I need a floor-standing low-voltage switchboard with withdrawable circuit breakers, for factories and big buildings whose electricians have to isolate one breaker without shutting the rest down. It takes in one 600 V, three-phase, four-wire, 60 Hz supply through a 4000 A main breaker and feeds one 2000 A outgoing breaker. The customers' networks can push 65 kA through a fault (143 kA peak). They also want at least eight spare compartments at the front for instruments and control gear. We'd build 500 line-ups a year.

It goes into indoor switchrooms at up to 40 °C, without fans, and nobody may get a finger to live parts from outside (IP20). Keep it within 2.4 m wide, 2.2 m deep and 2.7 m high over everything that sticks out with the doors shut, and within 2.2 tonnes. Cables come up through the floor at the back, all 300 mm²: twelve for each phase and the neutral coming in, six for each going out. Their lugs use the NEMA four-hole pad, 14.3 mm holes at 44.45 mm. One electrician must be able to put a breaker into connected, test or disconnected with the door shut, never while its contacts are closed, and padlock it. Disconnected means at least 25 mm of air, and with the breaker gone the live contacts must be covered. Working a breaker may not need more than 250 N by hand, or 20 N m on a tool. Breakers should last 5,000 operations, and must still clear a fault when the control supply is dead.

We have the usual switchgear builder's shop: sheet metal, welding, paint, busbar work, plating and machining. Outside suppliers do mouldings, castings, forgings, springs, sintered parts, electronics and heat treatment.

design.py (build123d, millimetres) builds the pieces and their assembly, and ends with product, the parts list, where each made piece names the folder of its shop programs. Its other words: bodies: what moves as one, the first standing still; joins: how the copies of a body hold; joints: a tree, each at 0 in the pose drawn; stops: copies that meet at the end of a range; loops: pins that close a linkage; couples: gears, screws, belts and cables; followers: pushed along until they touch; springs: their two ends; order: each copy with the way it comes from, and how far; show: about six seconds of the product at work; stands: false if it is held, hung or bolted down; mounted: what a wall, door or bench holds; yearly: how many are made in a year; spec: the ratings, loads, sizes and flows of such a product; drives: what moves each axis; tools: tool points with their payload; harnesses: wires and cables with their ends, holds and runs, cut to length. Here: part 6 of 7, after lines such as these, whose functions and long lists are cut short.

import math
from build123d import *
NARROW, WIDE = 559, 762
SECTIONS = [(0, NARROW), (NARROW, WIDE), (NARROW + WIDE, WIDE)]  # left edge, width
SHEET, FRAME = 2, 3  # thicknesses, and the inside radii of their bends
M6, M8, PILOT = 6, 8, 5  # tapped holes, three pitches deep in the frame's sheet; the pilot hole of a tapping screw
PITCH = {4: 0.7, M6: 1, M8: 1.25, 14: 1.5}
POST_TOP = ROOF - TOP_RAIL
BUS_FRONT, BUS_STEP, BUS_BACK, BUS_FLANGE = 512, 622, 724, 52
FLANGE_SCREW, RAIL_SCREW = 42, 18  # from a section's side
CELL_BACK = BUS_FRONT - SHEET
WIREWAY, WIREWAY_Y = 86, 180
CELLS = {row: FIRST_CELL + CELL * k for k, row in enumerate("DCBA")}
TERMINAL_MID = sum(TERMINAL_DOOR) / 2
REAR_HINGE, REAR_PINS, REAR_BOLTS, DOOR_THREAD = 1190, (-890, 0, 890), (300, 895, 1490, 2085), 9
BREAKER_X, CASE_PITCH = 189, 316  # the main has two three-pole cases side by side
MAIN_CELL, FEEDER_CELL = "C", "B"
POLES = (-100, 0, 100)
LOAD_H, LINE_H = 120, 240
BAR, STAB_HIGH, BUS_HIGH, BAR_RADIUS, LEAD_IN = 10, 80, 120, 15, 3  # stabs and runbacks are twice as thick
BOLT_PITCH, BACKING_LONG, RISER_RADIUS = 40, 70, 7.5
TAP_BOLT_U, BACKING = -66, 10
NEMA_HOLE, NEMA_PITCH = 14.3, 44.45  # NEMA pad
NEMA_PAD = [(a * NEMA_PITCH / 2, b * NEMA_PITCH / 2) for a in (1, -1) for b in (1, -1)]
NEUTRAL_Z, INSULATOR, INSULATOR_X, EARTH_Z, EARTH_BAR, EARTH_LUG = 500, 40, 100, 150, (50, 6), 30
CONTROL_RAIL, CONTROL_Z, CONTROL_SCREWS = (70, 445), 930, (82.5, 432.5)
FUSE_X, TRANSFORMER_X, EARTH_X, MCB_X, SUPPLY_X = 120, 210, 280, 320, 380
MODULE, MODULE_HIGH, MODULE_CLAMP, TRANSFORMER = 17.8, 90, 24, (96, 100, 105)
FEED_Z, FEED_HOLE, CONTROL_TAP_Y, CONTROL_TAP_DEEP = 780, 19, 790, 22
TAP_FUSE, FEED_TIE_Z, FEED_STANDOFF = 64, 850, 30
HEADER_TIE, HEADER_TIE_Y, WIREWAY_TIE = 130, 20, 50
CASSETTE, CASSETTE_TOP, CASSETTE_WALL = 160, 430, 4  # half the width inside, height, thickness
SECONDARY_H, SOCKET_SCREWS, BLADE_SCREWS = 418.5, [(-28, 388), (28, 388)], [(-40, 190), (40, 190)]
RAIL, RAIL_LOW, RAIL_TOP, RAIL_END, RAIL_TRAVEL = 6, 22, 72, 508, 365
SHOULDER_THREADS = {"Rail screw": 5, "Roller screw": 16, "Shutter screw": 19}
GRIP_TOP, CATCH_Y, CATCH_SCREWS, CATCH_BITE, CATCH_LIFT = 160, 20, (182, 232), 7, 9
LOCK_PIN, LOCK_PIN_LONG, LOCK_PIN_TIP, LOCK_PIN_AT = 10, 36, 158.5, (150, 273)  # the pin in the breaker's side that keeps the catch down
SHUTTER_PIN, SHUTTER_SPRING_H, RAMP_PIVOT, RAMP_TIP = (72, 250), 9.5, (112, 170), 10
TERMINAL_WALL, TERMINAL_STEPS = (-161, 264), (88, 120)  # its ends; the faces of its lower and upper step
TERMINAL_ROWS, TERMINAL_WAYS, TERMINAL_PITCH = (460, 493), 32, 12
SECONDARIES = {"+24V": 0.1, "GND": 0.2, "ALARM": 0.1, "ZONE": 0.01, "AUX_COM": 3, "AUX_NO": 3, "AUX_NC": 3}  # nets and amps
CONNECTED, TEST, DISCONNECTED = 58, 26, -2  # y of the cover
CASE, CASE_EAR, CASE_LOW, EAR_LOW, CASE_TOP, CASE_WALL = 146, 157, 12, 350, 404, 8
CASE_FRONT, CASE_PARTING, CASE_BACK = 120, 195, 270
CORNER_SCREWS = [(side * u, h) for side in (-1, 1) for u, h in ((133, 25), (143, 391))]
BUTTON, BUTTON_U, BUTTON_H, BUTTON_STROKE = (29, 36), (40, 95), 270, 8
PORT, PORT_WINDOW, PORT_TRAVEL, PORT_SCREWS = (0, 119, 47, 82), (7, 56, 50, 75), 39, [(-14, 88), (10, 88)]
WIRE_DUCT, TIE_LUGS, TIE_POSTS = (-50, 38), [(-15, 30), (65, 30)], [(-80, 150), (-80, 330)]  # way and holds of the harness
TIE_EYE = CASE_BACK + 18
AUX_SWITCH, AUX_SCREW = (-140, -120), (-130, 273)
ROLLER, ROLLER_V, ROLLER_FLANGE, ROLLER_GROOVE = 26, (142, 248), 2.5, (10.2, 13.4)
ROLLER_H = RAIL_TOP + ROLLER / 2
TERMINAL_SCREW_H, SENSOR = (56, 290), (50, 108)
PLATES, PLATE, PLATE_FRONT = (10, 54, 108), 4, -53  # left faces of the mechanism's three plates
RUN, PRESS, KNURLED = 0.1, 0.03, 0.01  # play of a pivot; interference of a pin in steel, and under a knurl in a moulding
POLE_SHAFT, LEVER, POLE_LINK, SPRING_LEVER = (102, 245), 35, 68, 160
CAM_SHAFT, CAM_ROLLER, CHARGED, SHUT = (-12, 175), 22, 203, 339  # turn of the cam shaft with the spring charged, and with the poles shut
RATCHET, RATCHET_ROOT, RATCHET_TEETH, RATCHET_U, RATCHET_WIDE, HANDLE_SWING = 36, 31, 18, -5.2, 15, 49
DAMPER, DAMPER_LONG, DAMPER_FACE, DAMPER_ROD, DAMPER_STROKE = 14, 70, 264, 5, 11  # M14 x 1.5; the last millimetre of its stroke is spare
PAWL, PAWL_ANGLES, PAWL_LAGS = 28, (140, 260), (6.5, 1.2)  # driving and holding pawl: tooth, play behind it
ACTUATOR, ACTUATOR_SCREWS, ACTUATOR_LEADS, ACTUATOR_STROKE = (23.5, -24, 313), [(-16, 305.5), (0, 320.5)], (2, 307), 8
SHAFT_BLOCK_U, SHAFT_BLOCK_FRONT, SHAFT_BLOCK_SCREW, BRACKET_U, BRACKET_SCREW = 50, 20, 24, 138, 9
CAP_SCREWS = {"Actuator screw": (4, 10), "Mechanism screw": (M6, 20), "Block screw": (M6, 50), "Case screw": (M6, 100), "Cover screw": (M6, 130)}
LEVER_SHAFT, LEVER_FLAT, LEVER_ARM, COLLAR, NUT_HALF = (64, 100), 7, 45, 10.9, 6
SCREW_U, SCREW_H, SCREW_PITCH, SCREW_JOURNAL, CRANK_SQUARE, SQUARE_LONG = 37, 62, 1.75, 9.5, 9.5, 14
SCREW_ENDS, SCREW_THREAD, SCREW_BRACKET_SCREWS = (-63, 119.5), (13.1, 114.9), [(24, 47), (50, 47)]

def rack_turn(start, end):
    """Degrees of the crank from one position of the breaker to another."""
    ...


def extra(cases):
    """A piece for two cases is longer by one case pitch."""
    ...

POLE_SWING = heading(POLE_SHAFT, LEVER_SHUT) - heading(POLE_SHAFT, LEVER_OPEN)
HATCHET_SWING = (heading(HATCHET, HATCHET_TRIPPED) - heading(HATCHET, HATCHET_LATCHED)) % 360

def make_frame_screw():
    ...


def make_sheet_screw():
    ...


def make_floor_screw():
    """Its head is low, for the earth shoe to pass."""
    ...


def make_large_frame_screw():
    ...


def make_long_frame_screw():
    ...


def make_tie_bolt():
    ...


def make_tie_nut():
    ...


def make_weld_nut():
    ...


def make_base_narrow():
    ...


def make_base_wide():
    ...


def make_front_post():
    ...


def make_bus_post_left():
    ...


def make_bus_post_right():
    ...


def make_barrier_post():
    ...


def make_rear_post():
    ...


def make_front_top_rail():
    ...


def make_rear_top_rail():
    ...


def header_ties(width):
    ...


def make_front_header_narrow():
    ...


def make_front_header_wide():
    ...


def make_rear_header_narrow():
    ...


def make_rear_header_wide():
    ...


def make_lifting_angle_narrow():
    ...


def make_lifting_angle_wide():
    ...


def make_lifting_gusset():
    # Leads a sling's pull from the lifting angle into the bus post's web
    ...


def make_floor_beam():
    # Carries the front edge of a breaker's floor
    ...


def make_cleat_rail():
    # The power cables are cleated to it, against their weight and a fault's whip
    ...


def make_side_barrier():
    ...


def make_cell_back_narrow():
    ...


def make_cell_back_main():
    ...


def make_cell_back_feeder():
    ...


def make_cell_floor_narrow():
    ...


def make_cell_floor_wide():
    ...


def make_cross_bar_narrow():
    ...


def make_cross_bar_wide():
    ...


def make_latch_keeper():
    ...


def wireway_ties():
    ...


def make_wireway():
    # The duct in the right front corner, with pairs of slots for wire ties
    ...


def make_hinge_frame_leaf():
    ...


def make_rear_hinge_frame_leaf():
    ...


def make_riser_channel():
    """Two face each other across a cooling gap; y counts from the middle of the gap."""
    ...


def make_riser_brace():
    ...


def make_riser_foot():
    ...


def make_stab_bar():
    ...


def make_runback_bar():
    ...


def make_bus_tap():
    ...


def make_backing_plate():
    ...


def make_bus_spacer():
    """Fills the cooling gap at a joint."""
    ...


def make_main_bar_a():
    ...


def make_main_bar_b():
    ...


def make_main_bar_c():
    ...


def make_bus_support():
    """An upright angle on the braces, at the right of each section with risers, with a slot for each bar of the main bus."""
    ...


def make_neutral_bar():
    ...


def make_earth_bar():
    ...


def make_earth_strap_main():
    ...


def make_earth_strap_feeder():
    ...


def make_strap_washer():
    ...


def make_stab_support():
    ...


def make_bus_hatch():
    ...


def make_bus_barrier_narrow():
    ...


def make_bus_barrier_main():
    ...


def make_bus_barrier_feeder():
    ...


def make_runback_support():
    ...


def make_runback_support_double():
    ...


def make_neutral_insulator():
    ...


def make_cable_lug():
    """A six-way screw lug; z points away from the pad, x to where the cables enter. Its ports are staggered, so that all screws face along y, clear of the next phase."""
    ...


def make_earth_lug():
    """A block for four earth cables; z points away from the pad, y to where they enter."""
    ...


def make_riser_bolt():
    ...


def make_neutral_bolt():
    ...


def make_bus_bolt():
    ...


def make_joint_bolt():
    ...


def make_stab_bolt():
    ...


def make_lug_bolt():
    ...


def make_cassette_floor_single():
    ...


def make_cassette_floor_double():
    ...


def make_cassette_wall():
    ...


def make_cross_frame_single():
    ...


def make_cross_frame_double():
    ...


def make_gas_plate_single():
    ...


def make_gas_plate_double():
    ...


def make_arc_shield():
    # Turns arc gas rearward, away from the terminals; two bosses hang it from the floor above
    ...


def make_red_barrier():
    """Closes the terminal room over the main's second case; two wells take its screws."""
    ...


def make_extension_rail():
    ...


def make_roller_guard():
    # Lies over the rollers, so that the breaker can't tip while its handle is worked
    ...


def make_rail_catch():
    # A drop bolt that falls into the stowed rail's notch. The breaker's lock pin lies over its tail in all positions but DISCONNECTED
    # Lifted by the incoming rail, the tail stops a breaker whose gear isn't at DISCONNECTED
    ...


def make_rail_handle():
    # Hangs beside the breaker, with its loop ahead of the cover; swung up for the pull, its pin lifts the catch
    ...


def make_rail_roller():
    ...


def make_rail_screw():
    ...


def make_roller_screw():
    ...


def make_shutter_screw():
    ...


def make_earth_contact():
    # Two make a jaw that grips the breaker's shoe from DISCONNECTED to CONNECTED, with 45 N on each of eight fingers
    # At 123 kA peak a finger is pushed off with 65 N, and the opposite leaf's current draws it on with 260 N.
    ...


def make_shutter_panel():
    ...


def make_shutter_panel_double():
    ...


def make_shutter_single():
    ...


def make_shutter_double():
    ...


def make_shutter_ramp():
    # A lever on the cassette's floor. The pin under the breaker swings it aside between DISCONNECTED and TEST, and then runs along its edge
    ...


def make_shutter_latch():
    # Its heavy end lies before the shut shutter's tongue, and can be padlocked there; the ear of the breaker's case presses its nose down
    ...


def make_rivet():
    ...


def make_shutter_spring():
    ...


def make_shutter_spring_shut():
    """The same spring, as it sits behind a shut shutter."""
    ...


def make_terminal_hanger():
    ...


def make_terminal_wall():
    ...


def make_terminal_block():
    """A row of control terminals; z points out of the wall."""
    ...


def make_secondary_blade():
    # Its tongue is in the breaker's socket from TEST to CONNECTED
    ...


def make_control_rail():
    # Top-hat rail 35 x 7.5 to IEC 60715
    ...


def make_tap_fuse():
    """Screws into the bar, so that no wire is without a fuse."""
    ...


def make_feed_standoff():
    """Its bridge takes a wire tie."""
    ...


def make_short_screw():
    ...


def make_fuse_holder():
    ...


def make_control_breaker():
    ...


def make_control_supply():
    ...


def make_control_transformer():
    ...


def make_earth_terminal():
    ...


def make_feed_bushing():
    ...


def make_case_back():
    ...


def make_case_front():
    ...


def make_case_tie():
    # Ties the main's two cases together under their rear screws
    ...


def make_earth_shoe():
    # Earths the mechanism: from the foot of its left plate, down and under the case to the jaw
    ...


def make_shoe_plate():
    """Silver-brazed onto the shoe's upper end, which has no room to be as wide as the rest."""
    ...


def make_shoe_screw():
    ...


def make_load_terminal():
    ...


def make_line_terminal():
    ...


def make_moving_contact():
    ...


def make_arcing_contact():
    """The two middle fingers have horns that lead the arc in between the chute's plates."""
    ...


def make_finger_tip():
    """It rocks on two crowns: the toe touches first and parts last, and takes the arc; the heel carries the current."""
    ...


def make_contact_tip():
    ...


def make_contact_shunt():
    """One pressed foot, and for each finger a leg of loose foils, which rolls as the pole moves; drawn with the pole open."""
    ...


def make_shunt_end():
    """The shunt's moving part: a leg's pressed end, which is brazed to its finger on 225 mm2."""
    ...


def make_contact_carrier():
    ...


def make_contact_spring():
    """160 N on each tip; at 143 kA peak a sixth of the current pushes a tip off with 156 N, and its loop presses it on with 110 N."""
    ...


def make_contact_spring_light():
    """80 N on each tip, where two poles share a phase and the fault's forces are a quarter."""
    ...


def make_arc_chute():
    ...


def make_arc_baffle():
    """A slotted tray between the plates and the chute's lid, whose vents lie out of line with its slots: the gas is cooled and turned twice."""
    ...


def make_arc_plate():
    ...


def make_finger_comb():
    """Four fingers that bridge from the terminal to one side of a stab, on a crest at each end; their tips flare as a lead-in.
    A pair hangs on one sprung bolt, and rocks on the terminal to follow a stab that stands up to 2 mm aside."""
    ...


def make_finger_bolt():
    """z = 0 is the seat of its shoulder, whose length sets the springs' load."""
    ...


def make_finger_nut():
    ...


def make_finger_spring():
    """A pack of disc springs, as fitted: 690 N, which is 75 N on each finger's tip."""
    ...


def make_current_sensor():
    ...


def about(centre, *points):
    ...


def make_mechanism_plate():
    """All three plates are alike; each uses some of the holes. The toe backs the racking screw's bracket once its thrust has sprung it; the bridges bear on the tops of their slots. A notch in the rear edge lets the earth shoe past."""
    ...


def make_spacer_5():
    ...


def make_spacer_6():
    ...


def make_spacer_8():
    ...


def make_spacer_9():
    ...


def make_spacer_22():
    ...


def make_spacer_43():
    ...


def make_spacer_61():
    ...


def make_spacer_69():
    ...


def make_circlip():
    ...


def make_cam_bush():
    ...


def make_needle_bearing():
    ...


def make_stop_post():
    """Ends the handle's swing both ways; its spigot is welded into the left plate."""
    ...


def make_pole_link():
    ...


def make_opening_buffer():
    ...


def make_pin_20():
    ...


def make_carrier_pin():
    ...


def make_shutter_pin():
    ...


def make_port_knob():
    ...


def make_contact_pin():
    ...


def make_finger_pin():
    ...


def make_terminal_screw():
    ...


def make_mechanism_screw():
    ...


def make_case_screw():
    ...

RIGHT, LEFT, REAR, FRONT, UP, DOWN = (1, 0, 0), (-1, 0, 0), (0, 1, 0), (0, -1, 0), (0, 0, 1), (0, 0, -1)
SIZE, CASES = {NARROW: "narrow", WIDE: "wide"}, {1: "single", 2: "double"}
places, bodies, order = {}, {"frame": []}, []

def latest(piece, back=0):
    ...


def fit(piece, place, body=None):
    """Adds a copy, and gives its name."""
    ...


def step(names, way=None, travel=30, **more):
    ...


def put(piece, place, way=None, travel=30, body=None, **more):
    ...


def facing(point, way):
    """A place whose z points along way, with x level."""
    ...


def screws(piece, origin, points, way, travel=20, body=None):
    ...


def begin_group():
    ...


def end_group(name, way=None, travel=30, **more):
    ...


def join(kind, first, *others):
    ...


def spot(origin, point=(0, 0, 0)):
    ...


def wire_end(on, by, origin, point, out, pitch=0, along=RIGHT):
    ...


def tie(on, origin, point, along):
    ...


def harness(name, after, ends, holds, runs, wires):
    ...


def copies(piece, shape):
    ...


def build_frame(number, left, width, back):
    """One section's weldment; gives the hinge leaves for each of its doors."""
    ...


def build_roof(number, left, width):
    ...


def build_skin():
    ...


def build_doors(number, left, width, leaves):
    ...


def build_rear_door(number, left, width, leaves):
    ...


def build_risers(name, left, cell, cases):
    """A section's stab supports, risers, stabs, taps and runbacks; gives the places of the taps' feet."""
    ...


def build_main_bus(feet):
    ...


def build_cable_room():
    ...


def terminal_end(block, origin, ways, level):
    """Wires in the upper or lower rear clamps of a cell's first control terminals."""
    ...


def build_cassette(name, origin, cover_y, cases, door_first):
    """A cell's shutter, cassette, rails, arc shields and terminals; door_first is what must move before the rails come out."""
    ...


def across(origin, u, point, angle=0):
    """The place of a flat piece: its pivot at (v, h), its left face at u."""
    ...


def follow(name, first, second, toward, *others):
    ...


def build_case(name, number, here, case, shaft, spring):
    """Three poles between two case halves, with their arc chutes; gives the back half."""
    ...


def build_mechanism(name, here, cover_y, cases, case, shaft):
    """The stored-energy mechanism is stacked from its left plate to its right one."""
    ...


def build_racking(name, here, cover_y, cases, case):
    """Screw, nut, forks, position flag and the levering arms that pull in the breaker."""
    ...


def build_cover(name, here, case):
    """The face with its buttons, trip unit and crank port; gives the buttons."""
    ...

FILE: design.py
def wire_breaker(name, here, cases):
    """Sensors, actuator and secondary contacts plug into the trip unit, with slack for taking the cover off."""
    after, board, front = latest("Mechanism screw"), f"Trip unit board-{len(places['Secondary socket'])}", latest("Case front", cases - 1)
    (duct_u, duct_h), behind, ahead, ((post_u, lower), (_, upper)) = WIRE_DUCT, TIE_EYE + 5, CASE_FRONT - 36, TIE_POSTS

    ends = {"unit": {"board": board, "ref": "J1", "fitted_in_place": True}}
    holds = {"duct": {"at": spot(here, (duct_u, CASE_BACK - 2, duct_h)), "along": REAR}, "post": tie(front, here, (post_u, ahead, lower - 7 - cases / 2), REAR)}
    runs = [["A1", 75, "duct"], ["left 1", 50, "duct"], {"via": ["duct", 285, spot(here, (duct_u, CASE_FRONT - 3, duct_h)), "post", 220, spot(here, (post_u - 35, 20, lower + 55)), "unit"], "cover": "braid"}]
    wires = []
    for k in range(cases):
        half, number = here * Pos(k * CASE_PITCH, 0, 0), k + 1
        for side, (u, h) in zip(("left", "right"), TIE_LUGS):
            holds[f"{side} {number}"] = tie(latest("Case back", cases - number), half, (u, behind, h + 5.5), RIGHT)
        for pole, (phase, u) in enumerate(zip("ABC", POLES), 3 * k):
            ends[f"{phase}{number}"] = wire_end(latest("Current sensor", 3 * cases - pole - 1), "lead", half, (u, behind, LOAD_H - SENSOR[1] / 2), DOWN, 2)
            wires += [[f"S{phase}{pin}", f"{phase}{number}.{pin}", f"unit.{2 * pole + pin}", f"AWG22 {colour}", 0.2] for pin, colour in ((1, "white"), (2, "black"))]
        runs += [[f"C{number}", 55, f"right {number}", 82, f"left {number}"], [f"B{number}", 42, f"left {number}"]]
    if cases > 1:
        holds["splay"] = {"at": spot(here, (CASE_PITCH + POLES[0] - 30, behind, duct_h + 2)), "along": RIGHT}
        runs += [["left 2", 117, "splay", 123, "right 1"], ["A2", 45, "splay"]]
    harness(f"{name} sensors", after, ends, holds, runs, wires)

    ends = {"coil": wire_end(latest("Trip actuator"), "lead", here, (PLATES[0] - 1, *ACTUATOR_LEADS), LEFT, 2, UP), "unit": {"board": board, "ref": "J2", "fitted_in_place": True}}
    harness(f"{name} trip coil", after, ends, {}, [{"via": ["coil", 160, spot(here, (-60, 15, ACTUATOR_LEADS[1])), "unit"], "cover": "braid"}], [["STORE", "coil.1", "unit.1", "AWG22 red", 0.5], ["TRIP", "coil.2", "unit.2", "AWG22 black", 0.5]])

    ends = {
        "unit": {"board": board, "ref": "J3"},
        "switch": wire_end(latest("Auxiliary switch"), "spade 2.8", here, (sum(AUX_SWITCH) / 2, POLE_SHAFT[0] - 7, POLE_SHAFT[1] + 18), UP, 8, REAR),
        "socket": wire_end(latest("Secondary socket"), "ferrule", here, (-38, CASE_FRONT - 18, CASE_TOP), DOWN, 4),
    }
    sources = [f"unit.{pin}" for pin in (1, 2, 3, 4)] + [f"switch.{pin}" for pin in (1, 2, 3)]
    wires = [[net, sources[k], f"socket.{k + 1}", "AWG22 grey", amps] for k, (net, amps) in enumerate(SECONDARIES.items())]
    runs = [{"via": ["unit", 230, "post"], "cover": "braid"}, ["post", 105, "socket"], ["switch", 90, "post"]]
    harness(f"{name} signals", after, ends, {"post": tie(front, here, (post_u - 7, ahead, upper), REAR)}, runs, wires)


def build_breaker(name, cell, cover_y, cases):
    here, case, shaft = cell * Pos(0, cover_y, 0), f"{name} breaker", f"{name} pole shaft"
    halves = [here * Pos(k * CASE_PITCH, 0, 0) for k in range(cases)]
    begin_group()
    backs = [build_case(name, k, half, case, shaft, "Contact spring" + " light" * (cases > 1)) for k, half in enumerate(halves)]
    if cases > 1:
        put("Case tie", here * Pos(0, CASE_BACK, 0), REAR, 140, case)
    corners = [(k * CASE_PITCH + u, h) for k in range(cases) for u, h in CORNER_SCREWS]
    screws("Case screw", here, [(u, CASE_BACK + PLATE * (0 < u < extra(cases)), h) for u, h in corners], REAR, 110, case)
    paddle, trip_plunger, latch = build_mechanism(name, here, cover_y, cases, case, shaft)
    for u in (-SHAFT_BLOCK_U, CASE_PITCH - SHAFT_BLOCK_U, CASE_PITCH + SHAFT_BLOCK_U)[: 2 * cases - 1]:
        put("Shaft block", across(here, u, POLE_SHAFT), FRONT, 40, case)
        screws("Block screw", here, [(u, POLE_SHAFT[0] - SHAFT_BLOCK_FRONT, POLE_SHAFT[1] + up * SHAFT_BLOCK_SCREW) for up in (1, -1)], FRONT, 55, case)
    signal = [fit("Auxiliary switch", here, case), fit("Auxiliary rotor", across(here, 0, POLE_SHAFT), shaft)]
    step(signal, LEFT)
    join("press", f"Pole shaft {CASES[cases]}-1", signal[1])
    screws("Mechanism screw", here, [(AUX_SCREW[0], CASE_FRONT - PLATE, AUX_SCREW[1])], FRONT, body=case)
    put("Secondary socket", here, FRONT, 60, case)
    screws("Mechanism screw", here, [(u, CASE_FRONT - PLATE, h) for u, h in SOCKET_SCREWS], FRONT, 200, case)
    wire_breaker(name, here, cases)
    build_racking(name, here, cover_y, cases, case)
    open_button, close_button = build_cover(name, here, case)
    follow(f"{name} trip shaft", paddle, open_button, -1, trip_plunger)
    follow(f"{name} close latch", latch, close_button, 1, latest("Discharge lever"))
    follow(f"{name} close blocker", latest("Close blocker"), latest("Pole link", 3 * cases - 3), 1, latest("Pole lever", 3 * cases - 3), latch)
    if cases > 1:
        put("Blank cover", halves[1], FRONT, 130, case)
    screws("Cover screw", here, [(u, 6, h) for u, h in corners], FRONT, 140, case)
    for u, way in ((1 - CASE, LEFT), (CASE - 1 + extra(cases), RIGHT)):
        for piece in ("Breaker roller", "Roller screw"):
            screws(piece, here, [(u, v, ROLLER_H) for v in ROLLER_V], way, body=case)
    pin = put("Shutter pin", here * Pos(*SHUTTER_PIN, 5), DOWN, body=case)
    join("press", backs[0], pin)
    root = LOCK_PIN_TIP - LOCK_PIN_LONG
    for front, u, way in ((latest("Case front", cases - 1), -root, LEFT), (latest("Case front"), root + extra(cases), RIGHT)):
        join("press", front, *screws("Lock pin", here, [(u, *LOCK_PIN_AT)], way, 30, case))
    ramp, plate, drop = (bodies[f"{name} {part}"][0] for part in ("shutter ramp", "shutter", "shutter latch"))
    follow(f"{name} shutter ramp", ramp, pin, 1)
    follow(f"{name} shutter", plate, ramp, 1)
    follow(f"{name} shutter latch", drop, backs[-1], -1, front, plate)
    drawn_out = {copy: (0, -RAIL_TRAVEL, 0) for part in ("rails", "left rail handle", "right rail handle") for copy in bodies[f"{name} {part}"]}
    if cover_y == DISCONNECTED:
        drawn_out.update({bodies[f"{name} {side} catch"][0]: (0, 0, CATCH_LIFT) for side in ("left", "right")})
    end_group(case, path=[(0, -320, 0), (0, 0, 100), (0, -500, 0)], aside=drawn_out)

def build_control_power():
    """Two phases of the incoming supply, which stay live when the main trips, feed, through fuses, a transformer and a miniature breaker, the 24 V supply."""
    wall, lips = Pos(0, CELL_BACK, 0), Pos(0, CELL_BACK - 7.5, CONTROL_Z)
    clamps, half, high = lips * Pos(0, -MODULE_CLAMP, 0), MODULE_HIGH / 2 - 2, TRANSFORMER[1] / 2
    (bushing,) = screws("Feed bushing", wall, [(FUSE_X, 0, FEED_Z)], FRONT)
    join("snap", "Cell back narrow-1", bushing)
    taps = [(u, CONTROL_TAP_Y, LOAD_H + STAB_HIGH / 2) for u in POLES[:2]]
    limiters = screws("Tap fuse", MAIN_AT, taps, UP, 25)
    flanges = Pos(NARROW, BUS_BACK, FEED_TIE_Z)
    standoffs = screws("Feed standoff", flanges, [(FLANGE_SCREW, 0, 0), (-FLANGE_SCREW, 0, 0)], REAR)
    for post, standoff in zip(("Bus post left-2", "Bus post right-1"), standoffs):
        join("snap", post, standoff)
    (rail,) = screws("Control rail", wall, [(0, 0, CONTROL_Z)], FRONT)
    screws("Short screw", wall, [(x, -1, CONTROL_Z) for x in CONTROL_SCREWS], FRONT)
    units = {"Fuse holder": FUSE_X, "Control transformer": TRANSFORMER_X, "Earth terminal": EARTH_X, "Control breaker": MCB_X, "Control supply": SUPPLY_X}
    fuses, transformer, earth, breaker, supply = (put(piece, lips * facing((x, 0, 0), FRONT), FRONT) for piece, x in units.items())
    join("snap", rail, fuses, transformer, earth, breaker, supply)

    ends = {phase: wire_end(limiter, "ferrule", MAIN_AT * Pos(0, 0, TAP_FUSE), tap, UP) for phase, limiter, tap in zip("AB", limiters, taps)}
    ends["fuses"] = wire_end(fuses, "ferrule", clamps, (FUSE_X, 0, -half), DOWN, MODULE)
    holds = {"bushing": {"by": bushing, "at": spot(wall, (FUSE_X, 3, FEED_Z)), "along": REAR}}
    for name, standoff, side in zip(("near post", "far post"), standoffs, (1, -1)):
        holds[name] = tie(standoff, flanges, (side * FLANGE_SCREW, FEED_STANDOFF + 6, 0), LEFT)
    wires = [[f"BUS_{phase}", f"{phase}.1", f"fuses.{k}", "AWG10 black 600 V", 0.3] for k, phase in enumerate("AB", 1)]
    runs = [{"via": via, "cover": "sleeve"} for via in (["A", 90, "near post", 86, "far post", 560, "bushing"], ["B", 190, "near post"])]
    harness("control feed", supply, ends, holds, [*runs, ["bushing", 125, "fuses"]], wires)

    def jumper(name, first, second, out, length, nets, amps):
        ends = {end: wire_end(on, "ferrule", clamps, (x, 0, out[2] * z), out, MODULE) for end, (on, x, z) in (("from", first), ("to", second))}
        harness(name, supply, ends, {}, [["from", length, "to"]], [[net, f"from.{k}", f"to.{len(nets) + 1 - k}", f"AWG14 {colour} 600 V", amps] for k, (net, colour) in enumerate(nets.items(), 1)])

    jumper("control primary", (fuses, FUSE_X, half), (transformer, TRANSFORMER_X - 27, high), UP, 110, {"H1": "black", "H2": "black"}, 0.3)
    jumper("control secondary", (transformer, TRANSFORMER_X + 27, high), (breaker, MCB_X, half), UP, 130, {"X1": "red", "X2": "white"}, 1.3)
    jumper("control supply", (breaker, MCB_X, half), (supply, SUPPLY_X - MODULE / 2, half), DOWN, 95, {"N": "white", "L": "red"}, 1.3)
    jumper("control earth", (transformer, TRANSFORMER_X + 27, high), (earth, EARTH_X, 30), DOWN, 90, {"PE": "green"}, 0)

    # The 24 V bus: along the headers, and down the wireway to each breaker's terminals
    ends, holds, runs, wires = {"supply": wire_end(supply, "ferrule", clamps, (SUPPLY_X, 0, MODULE_HIGH / 2), UP, 5)}, {}, [], []
    trunk = ["supply"]
    for n, z in enumerate(z for z in wireway_ties() if z > CONTROL_Z + 100):
        holds[f"riser {n}"] = tie("Wireway-1", Pos(), (NARROW - WIREWAY_TIE, WIREWAY_Y - 4.5, z), UP)
        trunk += [190, f"riser {n}"] if n else [560, (NARROW - WIREWAY - 15, WIREWAY_Y - 60, z - 90), f"riser {n}"]
    lane, last_x = Pos(0, HEADER_TIE_Y + 6, POST_TOP + FRAME + 4.5), header_ties(NARROW)[-1]
    holds["header"] = tie("Front header narrow-1", lane, (last_x, 0, 0), RIGHT)
    trunk += [330, spot(lane, (last_x - 45, 45, 5)), "header"]
    for k, (name, origin) in enumerate((("main", MAIN_AT), ("feeder", FEEDER_AT))):
        here, level = Pos(SECTIONS[k + 1][0], 0, 0), origin.position.Z + TERMINAL_MID
        for n, x in enumerate(header_ties(WIDE)):
            holds[f"{name} header {n}"] = tie(f"Front header wide-{k + 1}", here * lane, (x, 0, 0), RIGHT)
            trunk += [here.position.X + x - last_x + 3, f"{name} header {n}"]
            last_x = here.position.X + x
        drop = [trunk[-1]]
        for n, z in enumerate(z for z in reversed(wireway_ties()) if z > level + 50):
            holds[f"{name} drop {n}"] = tie(f"Wireway-{k + 2}", here, (WIDE - WIREWAY_TIE, WIREWAY_Y - 3.5, z), UP)
            drop += [190 if n else 290, f"{name} drop {n}"]
        ends[name] = terminal_end(f"Terminal block-{2 * k + 1}", origin, 2, 3)
        runs.append([*drop, 640, spot(here, (WIDE - WIREWAY, WIREWAY_Y - 55, level)), spot(origin, (TERMINAL_WALL[1], 160, TERMINAL_ROWS[0])), name])
        wires += [[net, f"supply.{2 * pin + k - 1}", f"{name}.{pin}", f"AWG14 {colour} 600 V", 0.2] for pin, net, colour in ((1, "+24V", "blue"), (2, "GND", "grey"))]
    harness("control bus", supply, ends, holds, [{"via": via, "cover": "ties"} for via in (trunk, *runs)], wires)


frames = [build_frame(k + 1, *SECTIONS[k], back) for k, back in enumerate(("narrow", "main", "feeder"))]
build_main_bus(build_risers("main", SECTIONS[1][0], MAIN_CELL, 2) + build_risers("feeder", SECTIONS[2][0], FEEDER_CELL, 1))
build_cable_room()
MAIN_AT = Pos(SECTIONS[1][0] + BREAKER_X, 0, CELLS[MAIN_CELL] + SHEET)
FEEDER_AT = Pos(SECTIONS[2][0] + BREAKER_X, 0, CELLS[FEEDER_CELL] + SHEET)
build_cassette("main", MAIN_AT, DISCONNECTED, 2, {})
build_cassette("feeder", FEEDER_AT, TEST, 1, {"latch 3B": 90, "door 3B": 100})
build_control_power()
build_breaker("main", MAIN_AT, DISCONNECTED, 2)
build_breaker("feeder", FEEDER_AT, TEST, 1)
for k, section in enumerate(SECTIONS):
    build_roof(k + 1, *section)
    build_rear_door(k + 1, *section, frames[k])
build_skin()
for k, section in enumerate(SECTIONS):
    build_doors(k + 1, *section, frames[k])


def switching(name, cover_y):
    """The breaker is racked in, charged by strokes of the handle, closed by the green button and tripped by its actuator."""
    parts = ("cam shaft", "handle", "hatchet", "pole shaft", "close button", "open button", "port slide", "racking screw", "trip actuator")
    cam, handle, hatchet, shaft, close, trip, port, crank, release = (f"{name} {part}" for part in parts)
    stroke = 2 * 360 // RATCHET_TEETH
    beyond = HANDLE_SWING - PAWL_LAGS[0] - stroke + RUN  # the wheel falls back on the holding pawl, or at last runs on to the close latch
    moves = [{trip: BUTTON_STROKE}, {port: PORT_TRAVEL}, {crank: rack_turn(cover_y, CONNECTED)}]
    moves += [move for angle in range(stroke, CHARGED, stroke) for move in ({handle: HANDLE_SWING, cam: angle + beyond}, {handle: 0, cam: angle if angle + stroke < CHARGED else CHARGED})]
    moves += [{port: 0, hatchet: -HATCHET_SWING, shaft: 0}, {trip: 0}]
    moves += [{close: BUTTON_STROKE}, {cam: 280, shaft: POLE_SWING, hatchet: -HATCHET_SWING}, {cam: 360, close: 0}]
    moves += [{release: ACTUATOR_STROKE}, {hatchet: 0, shaft: 0.9 * POLE_SWING}, {hatchet: 0, shaft: 0, release: 0}]
    return [{"move": move, "seconds": 1 if crank in move else 0.2} for move in moves]


# ======== Materials, finishes and bought parts

GREY, SLATE = "#a9aba9 paint", "#454b58 paint"
STEEL, PANEL, COPPER = "mild steel S235", "steel DC01", "copper ETP"
pieces = {}


def made(material, finish, *names):
    for name in names:
        pieces[name] = {"folder": name.lower().replace(" ", "_"), "material": material, "finish": finish}


def widths(*names):
    return [f"{name} {size}" for name in names for size in SIZE.values()]


def lengths(*names):
    return [f"{name} {kind}" for name in names for kind in ("single", "double")]


def bought(name, what, finish="zinc steel", material=None, grams=None):
    pieces[name] = {"bought": what, "finish": finish, **({"material": material, "grams": grams} if material else {})}


def thread(name, diameter, pitch, start, end, male=False):
    pieces[name].setdefault("threads", []).append({"male": male, "d": diameter, "pitch": pitch, "from": start, "to": end})


made(STEEL, GREY, *widths("Base", "Front header", "Rear header", "Lifting angle"), "Front post", "Bus post left", "Bus post right", "Barrier post", "Rear post", "Front top rail", "Rear top rail", "Latch keeper")
made(STEEL, GREY, "Lifting gusset", "Floor beam", "Cleat rail")
made(PANEL, GREY, *widths("Cell floor", "Cross bar"), "Side barrier", "Cell back narrow", "Cell back main", "Cell back feeder", "Wireway", "Terminal hanger")
made(PANEL, GREY, *widths("Front roof", "Rear roof", "Front hood", "Vent stack", "Vent cap"), "Top strip short", "Top strip long")
made(PANEL, "#939ba6 paint", "Front end sheet", "Rear end sheet right", "Rear end sheet left")
made(PANEL, GREY, *widths("Cell door", "Rear door"), "Breaker door", "Door angle", "Bumper bracket", "Bus barrier narrow", "Bus barrier main", "Bus barrier feeder", "Bus hatch")
made(PANEL, SLATE, *widths("Terminal door"))
made("aluminium 5052-H32", "aluminium", "Gland plate")
made("PC-ABS V0", "#45474f plastic", "Bezel")
made("acrylic", "white plastic", "Nameplate")
made(COPPER, "silver", "Riser channel", "Stab bar", "Bus tap", "Bus spacer")
made(COPPER, "#b5502f epoxy paint", "Runback bar", "Main bar A", "Main bar B", "Main bar C", "Neutral bar")  # silvered, and masked at blades, pads and joints
# The earth bar and straps, which carry no load current, are bare and greased, since they are longer than the plating tank
made(COPPER, "copper", "Earth bar", "Earth strap main", "Earth strap feeder")
made("pultruded GRP", "#b8423c plastic", "Riser brace", "Riser foot", "Bus support")
made("SMC", "#e04a52 plastic", "Red barrier")
made("GPO-3 laminate", "#b8423c plastic", "Runback support", "Runback support double", "Shutter panel", "Shutter panel double", *lengths("Shutter"))
made("SMC", "#2e3032 plastic", "Stab support", "Arc shield")
made(STEEL, "zinc steel", "Backing plate", *lengths("Cassette floor", "Cross frame", "Gas plate"), "Cassette wall", "Roller guard", "Rail catch", "Rail handle", "Shutter ramp", "Shutter latch")
made("alloy steel 42CrMo4", "zinc steel", "Extension rail", *lengths("Levering shaft"), "Racking screw")
made(PANEL, "white paint", "Terminal wall")
made("spring steel", "steel", *[f"{use} spring" for use in ("Shutter", "Contact", "Closing", "Opening", "Hatchet", "Latch", "Handle", "Pawl")], "Contact spring light", "Shutter spring shut")
made("SMC", "#8d8c86 plastic", "Case back", "Case front")
made("BMC", "#3a3c3e plastic", "Contact carrier", "Arc chute", "Arc baffle")
made("PC-ABS V0", "#aeada6 plastic", "Breaker cover", "Blank cover")
made("PC-ABS V0", "#363c48 plastic", "Trip unit housing")
made("PC", "#66646b plastic", "Escutcheon")
made("silicone", "#dcdde0 plastic", "Keypad")
made("PA6-GF30", "#5f626e plastic", "Handle grip")
made("PA6", "white plastic", "Trip plug")
made("PC V0", "#12915a plastic", "Contact flag", "Close button")
made("PC V0", "#e5303f plastic", "Open button")
pieces["Open button"]["folder"] = pieces["Close button"]["folder"] = "button"
made("FR4", "green plastic", "Trip unit board")
made("G10 laminate", "#b9b77a plastic", "Pole link", "Case tie")
made("acetal (POM)", "black plastic", "Shaft block")
made(COPPER, "silver", "Load terminal", "Line terminal", "Moving contact", "Arcing contact", "Earth shoe", "Shoe plate")
made("copper CuCr1Zr", "silver", "Finger comb", "Earth contact")
made("silver contact AgNi", "silver", "Contact tip")
made("silver contact AgSnO2", "silver", "Finger tip")
made("tungsten-copper contact", "copper", "Arcing tip")
made(PANEL, "zinc steel", "Arc plate", "Port slide")
made(PANEL, "white paint", "Charge flag")
made("structural steel S355", "zinc steel", "Mechanism plate", "Handle arm", "Plunger plate", "Spring seat", "Spring bridge", "Damper bridge", "Main link", "Guide link", "Stop arm", "Trip paddle")
made(STEEL, "zinc steel", "Close blocker", "Discharge lever", "Discharge cam", "Position sector", *[f"Spacer {length}" for length in (5, 6, 8, 9, 22, 43, 61, 69)])
made("structural steel S355", "zinc steel", *lengths("Pole shaft"), "Pole lever", "Spring lever", "Drive lever", "Damper lever", "Stop post", "Shaft bracket", "Screw bracket", "Lock hasp")
made("steel C45", "zinc steel", "Cam shaft", "Cross shaft", "Thrust collar", "Headed pin", "Breaker roller")
made("wear steel 450 HB", "blackened steel", "Drive cam", "Charging cam", "Ratchet wheel", "Levering arm", "Levering fork", "Pawl cam")  # hard as sold, so that their bores stay true
made("alloy steel 42CrMo4", "blackened steel", "Cam roller", "Pawl", "Holding pawl", "Hatchet", "Trip shaft", "Close latch")
made("phosphor bronze", "bronze", "Racking nut")
made(STEEL, "#e5303f paint", "Position flag")
thread("Racking nut", 12, SCREW_PITCH, (0, 0, -NUT_HALF), (0, 0, NUT_HALF))
thread("Thrust collar", 12, SCREW_PITCH, (0, 0, 0), (0, 0, COLLAR))
thread("Racking screw", 12, SCREW_PITCH, (0, 0, SCREW_THREAD[0]), (0, 0, SCREW_THREAD[1]), male=True)
for side in (-1, 1):
    thread("Backing plate", 10, 1.5, (side * BOLT_PITCH / 2, 0, 0), (side * BOLT_PITCH / 2, 0, BACKING))

bought("Frame screw", "serrated hexagon flange screw ISO 15071 M6x12", material="steel", grams=5)
thread("Frame screw", 6, 1, (0, 0, 0), (0, 0, -12), male=True)
for screw_name, screw_length in (("Large frame screw", 16), ("Long frame screw", 30)):
    bought(screw_name, f"serrated hexagon flange screw ISO 15072 M8x1x{screw_length}", material="steel", grams=round(7.5 + 0.35 * screw_length))
    thread(screw_name, 8, 1, (0, 0, 0), (0, 0, -screw_length), male=True)
bought("Tie bolt", "ISO4017 M10x20")
bought("Tie nut", "ISO4032 M10")
bought("End bolt", "hexagon screw M10x20 with captive large washer, ISO 10644", material="steel", grams=34)
thread("End bolt", 10, 1.5, (0, 0, 0), (0, 0, -17.5), male=True)
bought("Hinge frame leaf", "concealed weld-on lift-off hinge 76 mm, two pins", material=STEEL, grams=22)
bought("Hinge door leaf", "concealed weld-on lift-off hinge 76 mm, two pins", material=STEEL, grams=20)
bought("Rear hinge frame leaf", "continuous weld-on lift-off hinge 1856 mm, six pins", material=STEEL, grams=280)
bought("Rear hinge door leaf", "continuous weld-on lift-off hinge 1856 mm, six pins", material=STEEL, grams=345)
bought("Latch housing", "quarter-turn wing latch 22 mm with detent", "black plastic", "zinc", 45)
thread("Latch housing", 22, 1.5, (0, 0, -SHEET), (0, 0, -18), male=True)
bought("Latch knob", "quarter-turn wing latch 22 mm with detent", "black plastic", "PA6-GF30", 20)
thread("Latch knob", 6, 1, (0, 0, -18.2), (0, 0, -6))
bought("Latch nut", "lock nut M22x1.5 for quarter-turn latch", material="steel", grams=10)
thread("Latch nut", 22, 1.5, (0, 0, 0), (0, 0, 5))
bought("Latch cam", "cranked cam 40 mm for quarter-turn latch, grip 52, with screw M6", material="steel", grams=34)
thread("Latch cam", 6, 1, (0, 0, -18.2), (0, 0, -9), male=True)
bought("Door bolt", "hexagon flange shoulder screw 10x20 M8x1x9", material="steel", grams=25)
thread("Door bolt", 8, 1, (0, 0, 0), (0, 0, -DOOR_THREAD), male=True)
bought("Bumper", "push-in rubber bumper 13x3", "black rubber", "rubber", 0.5)
bought("Stud ferrule", "captive quarter-turn fastener 5 mm, snap-in", "blackened steel", "steel", 1.8)
bought("Door stud", "captive quarter-turn fastener 5 mm, snap-in", "blackened steel", "steel", 11)
bought("Sheet screw", "hexagon washer head tapping screw ISO 7053 ST6.3x16", material="steel", grams=6)
thread("Sheet screw", 6.3, -1.8, (0, 0, 0), (0, 0, -16), male=True)
bought("Bezel screw", "TAPPING 3.5x9.5")
for bolt_name, bolt_length in (("Riser bolt", 25), ("Joint bolt", 35), ("Neutral bolt", 35), ("Bus bolt", 50)):
    bought(bolt_name, f"hexagon bolt M10x{bolt_length} 8.8 with captive conical washer DIN 6796", material="steel", grams=17 + 0.6 * bolt_length)
    thread(bolt_name, 10, 1.5, (0, 0, 0), (0, 0, -bolt_length), male=True)
bought("Stab bolt", "hexagon bolt M8x40 8.8 with captive conical washer DIN 6796", material="steel", grams=23)
thread("Stab bolt", M8, PITCH[M8], (0, 0, 0), (0, 0, -38), male=True)
bought("Lug bolt", "hexagon bolt M12x35 8.8 with captive conical washer DIN 6796", material="steel", grams=58)
thread("Lug bolt", 12, 1.75, (0, 0, 0), (0, 0, -35), male=True)
bought("Cable lug", "screw lug 6 x 300 mm2 for NEMA pad", "aluminium", "aluminium 6061-T6", 1380)
for pad_hole in NEMA_PAD:
    thread("Cable lug", 12, 1.75, (*pad_hole, 0), (*pad_hole, 18))
bought("Earth lug", "earth lug 4 x 120 mm2 for NEMA pad", "aluminium", "aluminium 6061-T6", 500)
for side in (-1, 1):
    thread("Earth lug", 12, 1.75, (side * NEMA_PITCH / 2, 0, 0), (side * NEMA_PITCH / 2, 0, EARTH_LUG))
bought("Neutral insulator", "standoff insulator 40 mm M10 1000 V", "#b8423c plastic", "BMC", 110)
thread("Neutral insulator", 10, 1.5, (0, 0, 0), (0, 0, 19))
thread("Neutral insulator", 10, 1.5, (0, 0, INSULATOR), (0, 0, INSULATOR - 16))
for screw_name, screw_length in SHOULDER_THREADS.items():
    bought(screw_name, f"low-head shoulder screw 12x6.4 M8x{screw_length} with locking patch DIN 267-27", material="steel", grams=round(11 + 0.35 * screw_length))
    thread(screw_name, M8, PITCH[M8], (0, 0, 0), (0, 0, -screw_length), male=True)
bought("Weld nut", "hexagon weld nut DIN 929 M8", material=STEEL, grams=5.5)
bought("Rivet", "RIVET 4x9")
for pin_length in (10, 14, 16, 20):
    bought(f"Pin {pin_length}", f"hardened dowel pin DIN 6325 8x{pin_length}", "steel", "bearing steel 100Cr6", round(0.39 * pin_length, 1))
for pin_name, pin_size, pin_grams in (("Carrier pin", "8x22", 8.5), ("Shutter pin", "8x24", 9.3), ("Lock pin", "10x36", 22), ("Contact pin", "12x60", 53), ("Finger pin", "8x60", 23)):
    bought(pin_name, f"hardened hinge pin {pin_size}, knurled at one end", "zinc steel", "steel", pin_grams)
bought("Port knob", "ISO2338 8x14", "steel")
for pin_length in (10, 24):
    bought(f"Anchor pin {pin_length}", f"grooved pin with neck DIN 1469 8x{pin_length}", "steel", "steel", round(0.37 * pin_length, 1))
bought("Arm pin", "hardened bearing roller DIN 5402 12x12", "steel", "bearing steel 100Cr6", 10.4)
bought("Terminal screw", "socket head screw M8x25 8.8 with captive conical washer DIN 6796", material="steel", grams=18)
thread("Terminal screw", 8, 1.25, (0, 0, 0), (0, 0, -23), male=True)
for screw_name, (screw_size, screw_length) in CAP_SCREWS.items():
    bought(screw_name, f"socket head screw M{screw_size}x{screw_length} 8.8 with locking patch DIN 267-27", material="steel", grams=round(screw_size**2 * (screw_length + 2 * screw_size) / 175, 1))
    thread(screw_name, screw_size, PITCH[screw_size], (0, 0, 0), (0, 0, -screw_length), male=True)
bought("Plastic screw", "TAPPING 4.8x13")
for unit_name, unit_grams in (("Contact shunt", 860), ("Shunt end", 13)):
    bought(unit_name, "flexible shunt of 0.1 copper foils, six legs of 120 mm2, with press-welded ends", "copper", "copper", unit_grams)
bought("Finger spring", "pack of 7 disc springs DIN 2093 20x8.2x0.8 in series, free length 9.8", "blackened steel", "spring steel", 11.5)
bought("Finger bolt", "shoulder screw ISO 7379 8x40 M6", material="steel", grams=23)
thread("Finger bolt", M6, PITCH[M6], (0, 0, 0), (0, 0, -11), male=True)
bought("Finger nut", "all-metal flange lock nut DIN 6927 M6", material="steel", grams=4)
thread("Finger nut", M6, PITCH[M6], (0, 0, 0), (0, 0, 7))
bought("Cam bush", "PTFE-lined bronze bush 20x24x4", "bronze", "sintered bronze", 4)
bought("Needle bearing", "full-complement drawn-cup needle bearing HN0808, 8x12x8", "steel", "bearing steel 100Cr6", 3)
bought("Circlip", "circlip DIN 471 20x1.2", "blackened steel", "spring steel", 1.3)
pieces["Circlip"]["flexible"] = True
for unit_name, unit_grams in (("Damper", 60), ("Damper rod", 8)):
    bought(unit_name, "hydraulic shock absorber M14x1.5, stroke 12, 30 J, self-compensating, with return spring and lock nut", "blackened steel", "steel", unit_grams)
thread("Damper", DAMPER, PITCH[DAMPER], (0, 0, DAMPER_FACE), (0, 0, DAMPER_FACE + DAMPER_LONG), male=True)
bought("Current sensor", "window current transformer 2000:0.2 A for bar 80x20", "black plastic", "cast epoxy", 480)
bought("Opening buffer", "rubber-metal buffer 25x15, 70 Shore A, stud M6x12", "black rubber", "rubber", 20)
thread("Opening buffer", M6, PITCH[M6], (0, 0, 0), (0, 0, -12), male=True)
for unit_name, unit_grams in (("Trip actuator", 75), ("Trip plunger", 30)):
    bought(unit_name, "flux-shift trip actuator 24 V pulse, 8 mm, 50 N, with sprung reset hook", material="steel", grams=unit_grams)
for screw_v, screw_h in about(ACTUATOR[1:], *ACTUATOR_SCREWS):
    thread("Trip actuator", 4, 0.7, (-9.5, screw_v, screw_h), (-1.5, screw_v, screw_h))
bought("Auxiliary switch", "rotary auxiliary switch, change-over, 250 V 6 A, knurled shaft", "black plastic", "PA6-GF30", 38)
bought("Auxiliary rotor", "rotary auxiliary switch, change-over, 250 V 6 A, knurled shaft", material="steel", grams=18)
bought("Secondary socket", "self-aligning draw-out control socket 24-way 600 V 10 A", "black plastic", "PA6-GF30", 140)
bought("Secondary blade", "draw-out control plug 24-way 600 V 10 A", "black plastic", "PA6-GF30", 90)
for screw_u, screw_y in BLADE_SCREWS:
    thread("Secondary blade", 6, 1, (screw_u, screw_y, CASSETTE_TOP), (screw_u, screw_y, CASSETTE_TOP - 10))
bought("Terminal block", "through-wall terminal block 32-way 600 V 30 A, two rear clamps a way", "white plastic", "PA6", 380)
bought("Control rail", "slotted DIN rail 35x7.5, 375 long", material="steel", grams=125)
bought("Tap fuse", "busbar-mount fuse holder 600 V, stud M6x16, with class CC fuse 10 A 200 kA", "black plastic", "BMC", 45)
thread("Tap fuse", M6, PITCH[M6], (0, 0, 0), (0, 0, -16), male=True)
bought("Feed standoff", "push-in standoff for wire ties, 30 high", "black plastic", "PA6", 3)
bought("Strap washer", "large washer ISO 7093 M10", material="steel", grams=12)
bought("Shoe screw", "ISO10642 M4x16")
bought("Floor screw", "flat pan head tapping screw ST6.3x16", material="steel", grams=6)
thread("Floor screw", 6.3, -1.8, (0, 0, 0), (0, 0, -16), male=True)
bought("Rail roller", "flanged stud-type needle track roller 19x6.4, M8x5 with locking patch DIN 267-27", "steel", "bearing steel 100Cr6", 26)
thread("Rail roller", M8, PITCH[M8], (0, 0, 0), (0, 0, -SHOULDER_THREADS["Rail screw"]), male=True)
bought("Short screw", "TAPPING 4.8x9.5")
bought("Feed bushing", "snap-in strain relief bushing for hole 19", "black plastic", "PA6", 4)
bought("Fuse holder", "fuse holder 2-pole 600 V for DIN rail, with two class CC fuses 1 A 200 kA", "#d8d8d4 plastic", "PA6", 125)
bought("Control transformer", "control transformer 600/120 V 150 VA for DIN rail, X2 bonded to its earth terminal", "black paint", "steel", 2900)
bought("Earth terminal", "earth terminal 4 mm2 for DIN rail", "#7fb935 plastic", "PA6", 18)
bought("Control breaker", "miniature circuit breaker 1P+N C2 240 V", "#d8d8d4 plastic", "PA6", 210)
bought("Control supply", "power supply 120 V to 24 V 2.5 A for DIN rail, class II", "#4a4d52 plastic", "PC", 190)

if __name__ == "__main__":
    assembly = Compound(children=[
        *copies("Base narrow", make_base_narrow()),  # Base narrow
        *copies("Front post", make_front_post()),  # Front post
        *copies("Bus post left", make_bus_post_left()),  # Bus post left
        *copies("Bus post right", make_bus_post_right()),  # Bus post right
        *copies("Barrier post", make_barrier_post()),  # Barrier post
        *copies("Rear post", make_rear_post()),  # Rear post
        *copies("Latch keeper", make_latch_keeper()),  # Latch keeper
        *copies("Cleat rail", make_cleat_rail()),  # Cleat rail
        *copies("Floor beam", make_floor_beam()),  # Floor beam
        *copies("Lifting gusset", make_lifting_gusset()),  # Lifting gusset
        *copies("Cell back narrow", make_cell_back_narrow()),  # Cell back narrow
        *copies("Side barrier", make_side_barrier()),  # Side barrier
        *copies("Cell floor narrow", make_cell_floor_narrow()),  # Cell floor narrow
        *copies("Wireway", make_wireway()),  # Wireway
        *copies("Cross bar narrow", make_cross_bar_narrow()),  # Cross bar narrow
        *copies("Front header narrow", make_front_header_narrow()),  # Front header narrow
        *copies("Front top rail", make_front_top_rail()),  # Front top rail
        *copies("Rear top rail", make_rear_top_rail()),  # Rear top rail
        *copies("Rear header narrow", make_rear_header_narrow()),  # Rear header narrow
        *copies("Lifting angle narrow", make_lifting_angle_narrow()),  # Lifting angle narrow
        *copies("Hinge frame leaf", make_hinge_frame_leaf()),  # Hinge frame leaf
        *copies("Rear hinge frame leaf", make_rear_hinge_frame_leaf()),  # Rear hinge frame leaf
        *copies("Base wide", make_base_wide()),  # Base wide
        *copies("Cell back main", make_cell_back_main()),  # Cell back main
        *copies("Cell floor wide", make_cell_floor_wide()),  # Cell floor wide
        *copies("Terminal hanger", make_terminal_hanger()),  # Terminal hanger
        *copies("Cross bar wide", make_cross_bar_wide()),  # Cross bar wide
        *copies("Front header wide", make_front_header_wide()),  # Front header wide
        *copies("Rear header wide", make_rear_header_wide()),  # Rear header wide
        *copies("Lifting angle wide", make_lifting_angle_wide()),  # Lifting angle wide
        *copies("Tie bolt", make_tie_bolt()),  # Tie bolt
        *copies("Tie nut", make_tie_nut()),  # Tie nut
        *copies("Cell back feeder", make_cell_back_feeder()),  # Cell back feeder
        *copies("Stab support", make_stab_support()),  # Stab support
        *copies("Sheet screw", make_sheet_screw()),  # Sheet screw
        *copies("Riser foot", make_riser_foot()),  # Riser foot
        *copies("Riser channel", make_riser_channel()),  # Riser channel
        *copies("Riser brace", make_riser_brace()),  # Riser brace
        *copies("Backing plate", make_backing_plate()),  # Backing plate
        *copies("Bus tap", make_bus_tap()),  # Bus tap
        *copies("Bus spacer", make_bus_spacer()),  # Bus spacer
        *copies("Stab bar", make_stab_bar()),  # Stab bar
        *copies("Joint bolt", make_joint_bolt()),  # Joint bolt
        *copies("Riser bolt", make_riser_bolt()),  # Riser bolt
        *copies("Runback bar", make_runback_bar()),  # Runback bar
        *copies("Stab bolt", make_stab_bolt()),  # Stab bolt
        *copies("Bus support", make_bus_support()),  # Bus support
        *copies("Large frame screw", make_large_frame_screw()),  # Large frame screw
        *copies("Long frame screw", make_long_frame_screw()),  # Long frame screw
        *copies("Main bar C", make_main_bar_c()),  # Main bar C
        *copies("Bus bolt", make_bus_bolt()),  # Bus bolt
        *copies("Main bar B", make_main_bar_b()),  # Main bar B
        *copies("Main bar A", make_main_bar_a()),  # Main bar A
        *copies("Bus barrier narrow", make_bus_barrier_narrow()),  # Bus barrier narrow
        *copies("Neutral insulator", make_neutral_insulator()),  # Neutral insulator
        *copies("Frame screw", make_frame_screw()),  # Frame screw
        *copies("Bus barrier main", make_bus_barrier_main()),  # Bus barrier main
        *copies("Runback support", make_runback_support()),  # Runback support
        *copies("Runback support double", make_runback_support_double()),  # Runback support double
        *copies("Cable lug", make_cable_lug()),  # Cable lug
        *copies("Lug bolt", make_lug_bolt()),  # Lug bolt
        *copies("Bus barrier feeder", make_bus_barrier_feeder()),  # Bus barrier feeder
        *copies("Bus hatch", make_bus_hatch()),  # Bus hatch
        *copies("Neutral bar", make_neutral_bar()),  # Neutral bar
        *copies("Neutral bolt", make_neutral_bolt()),  # Neutral bolt
        *copies("Earth bar", make_earth_bar()),  # Earth bar
        *copies("Earth strap main", make_earth_strap_main()),  # Earth strap main
        *copies("Earth strap feeder", make_earth_strap_feeder()),  # Earth strap feeder
        *copies("Strap washer", make_strap_washer()),  # Strap washer
        *copies("Earth lug", make_earth_lug()),  # Earth lug
        *copies("Shutter panel", make_shutter_panel()),  # Shutter panel
        *copies("Shutter panel double", make_shutter_panel_double()),  # Shutter panel double
        *copies("Arc shield", make_arc_shield()),  # Arc shield
        *copies("Terminal wall", make_terminal_wall()),  # Terminal wall
        *copies("Terminal block", make_terminal_block()),  # Terminal block
        *copies("Cassette floor double", make_cassette_floor_double()),  # Cassette floor double
        *copies("Cassette wall", make_cassette_wall()),  # Cassette wall
        *copies("Roller guard", make_roller_guard()),  # Roller guard
        *copies("Cross frame double", make_cross_frame_double()),  # Cross frame double
        *copies("Gas plate double", make_gas_plate_double()),  # Gas plate double
        *copies("Extension rail", make_extension_rail()),  # Extension rail
        *copies("Rail catch", make_rail_catch()),  # Rail catch
        *copies("Rail handle", make_rail_handle()),  # Rail handle
        *copies("Rail roller", make_rail_roller()),  # Rail roller
        *copies("Floor screw", make_floor_screw()),  # Floor screw
        *copies("Earth contact", make_earth_contact()),  # Earth contact
        *copies("Weld nut", make_weld_nut()),  # Weld nut
        *copies("Rail screw", make_rail_screw()),  # Rail screw
        *copies("Shutter screw", make_shutter_screw()),  # Shutter screw
        *copies("Roller screw", make_roller_screw()),  # Roller screw
        *copies("Secondary blade", make_secondary_blade()),  # Secondary blade
        *copies("Red barrier", make_red_barrier()),  # Red barrier
        *copies("Shutter double", make_shutter_double()),  # Shutter double
        *copies("Shutter ramp", make_shutter_ramp()),  # Shutter ramp
        *copies("Rivet", make_rivet()),  # Rivet
        *copies("Shutter spring", make_shutter_spring()),  # Shutter spring
        *copies("Shutter spring shut", make_shutter_spring_shut()),  # Shutter spring shut
        *copies("Shutter latch", make_shutter_latch()),  # Shutter latch
        *copies("Cassette floor single", make_cassette_floor_single()),  # Cassette floor single
        *copies("Cross frame single", make_cross_frame_single()),  # Cross frame single
        *copies("Gas plate single", make_gas_plate_single()),  # Gas plate single
        *copies("Shutter single", make_shutter_single()),  # Shutter single
        *copies("Feed bushing", make_feed_bushing()),  # Feed bushing
        *copies("Tap fuse", make_tap_fuse()),  # Tap fuse
        *copies("Feed standoff", make_feed_standoff()),  # Feed standoff
        *copies("Control rail", make_control_rail()),  # Control rail
        *copies("Short screw", make_short_screw()),  # Short screw
        *copies("Fuse holder", make_fuse_holder()),  # Fuse holder
        *copies("Control transformer", make_control_transformer()),  # Control transformer
        *copies("Earth terminal", make_earth_terminal()),  # Earth terminal
        *copies("Control breaker", make_control_breaker()),  # Control breaker
        *copies("Control supply", make_control_supply()),  # Control supply
        *copies("Case back", make_case_back()),  # Case back
        *copies("Line terminal", make_line_terminal()),  # Line terminal
        *copies("Contact tip", make_contact_tip()),  # Contact tip
        *copies("Arcing tip", make_contact_tip()),  # Arcing tip
        *copies("Moving contact", make_moving_contact()),  # Moving contact
        *copies("Arcing contact", make_arcing_contact()),  # Arcing contact
        *copies("Finger tip", make_finger_tip()),  # Finger tip
        *copies("Contact shunt", make_contact_shunt()),  # Contact shunt
        *copies("Shunt end", make_shunt_end()),  # Shunt end
        *copies("Load terminal", make_load_terminal()),  # Load terminal

        *copies("Contact spring", make_contact_spring()),  # Contact spring
        *copies("Contact spring light", make_contact_spring_light()),  # Contact spring light
        *copies("Contact carrier", make_contact_carrier()),  # Contact carrier
        *copies("Contact pin", make_contact_pin()),  # Contact pin
        *copies("Finger pin", make_finger_pin()),  # Finger pin
        *copies("Pole link", make_pole_link()),  # Pole link
        *copies("Pin 20", make_pin_20()),  # Pin 20
        *copies("Terminal screw", make_terminal_screw()),  # Terminal screw
        *copies("Current sensor", make_current_sensor()),  # Current sensor
        *copies("Finger comb", make_finger_comb()),  # Finger comb
        *copies("Finger spring", make_finger_spring()),  # Finger spring
        *copies("Finger bolt", make_finger_bolt()),  # Finger bolt
        *copies("Finger nut", make_finger_nut()),  # Finger nut
        *copies("Case front", make_case_front()),  # Case front
        *copies("Arc chute", make_arc_chute()),  # Arc chute
        *copies("Arc baffle", make_arc_baffle()),  # Arc baffle
        *copies("Arc plate", make_arc_plate()),  # Arc plate
        *copies("Mechanism screw", make_mechanism_screw()),  # Mechanism screw
        *copies("Case tie", make_case_tie()),  # Case tie
        *copies("Earth shoe", make_earth_shoe()),  # Earth shoe
        *copies("Shoe plate", make_shoe_plate()),  # Shoe plate
        *copies("Shoe screw", make_shoe_screw()),  # Shoe screw
        *copies("Case screw", make_case_screw()),  # Case screw
        *copies("Mechanism plate", make_mechanism_plate()),  # Mechanism plate
        *copies("Cam bush", make_cam_bush()),  # Cam bush
        *copies("Needle bearing", make_needle_bearing()),  # Needle bearing
        *copies("Circlip", make_circlip()),  # Circlip
        *copies("Spacer 5", make_spacer_5()),  # Spacer 5
        *copies("Spacer 6", make_spacer_6()),  # Spacer 6
        *copies("Spacer 8", make_spacer_8()),  # Spacer 8
        *copies("Spacer 9", make_spacer_9()),  # Spacer 9
        *copies("Spacer 22", make_spacer_22()),  # Spacer 22
        *copies("Spacer 43", make_spacer_43()),  # Spacer 43
        *copies("Spacer 61", make_spacer_61()),  # Spacer 61
        *copies("Spacer 69", make_spacer_69()),  # Spacer 69
        *copies("Stop post", make_stop_post()),  # Stop post
        *copies("Opening buffer", make_opening_buffer()),  # Opening buffer
        *copies("Carrier pin", make_carrier_pin()),  # Carrier pin
        *copies("Shutter pin", make_shutter_pin()),  # Shutter pin
        *copies("Port knob", make_port_knob()),  # Port knob
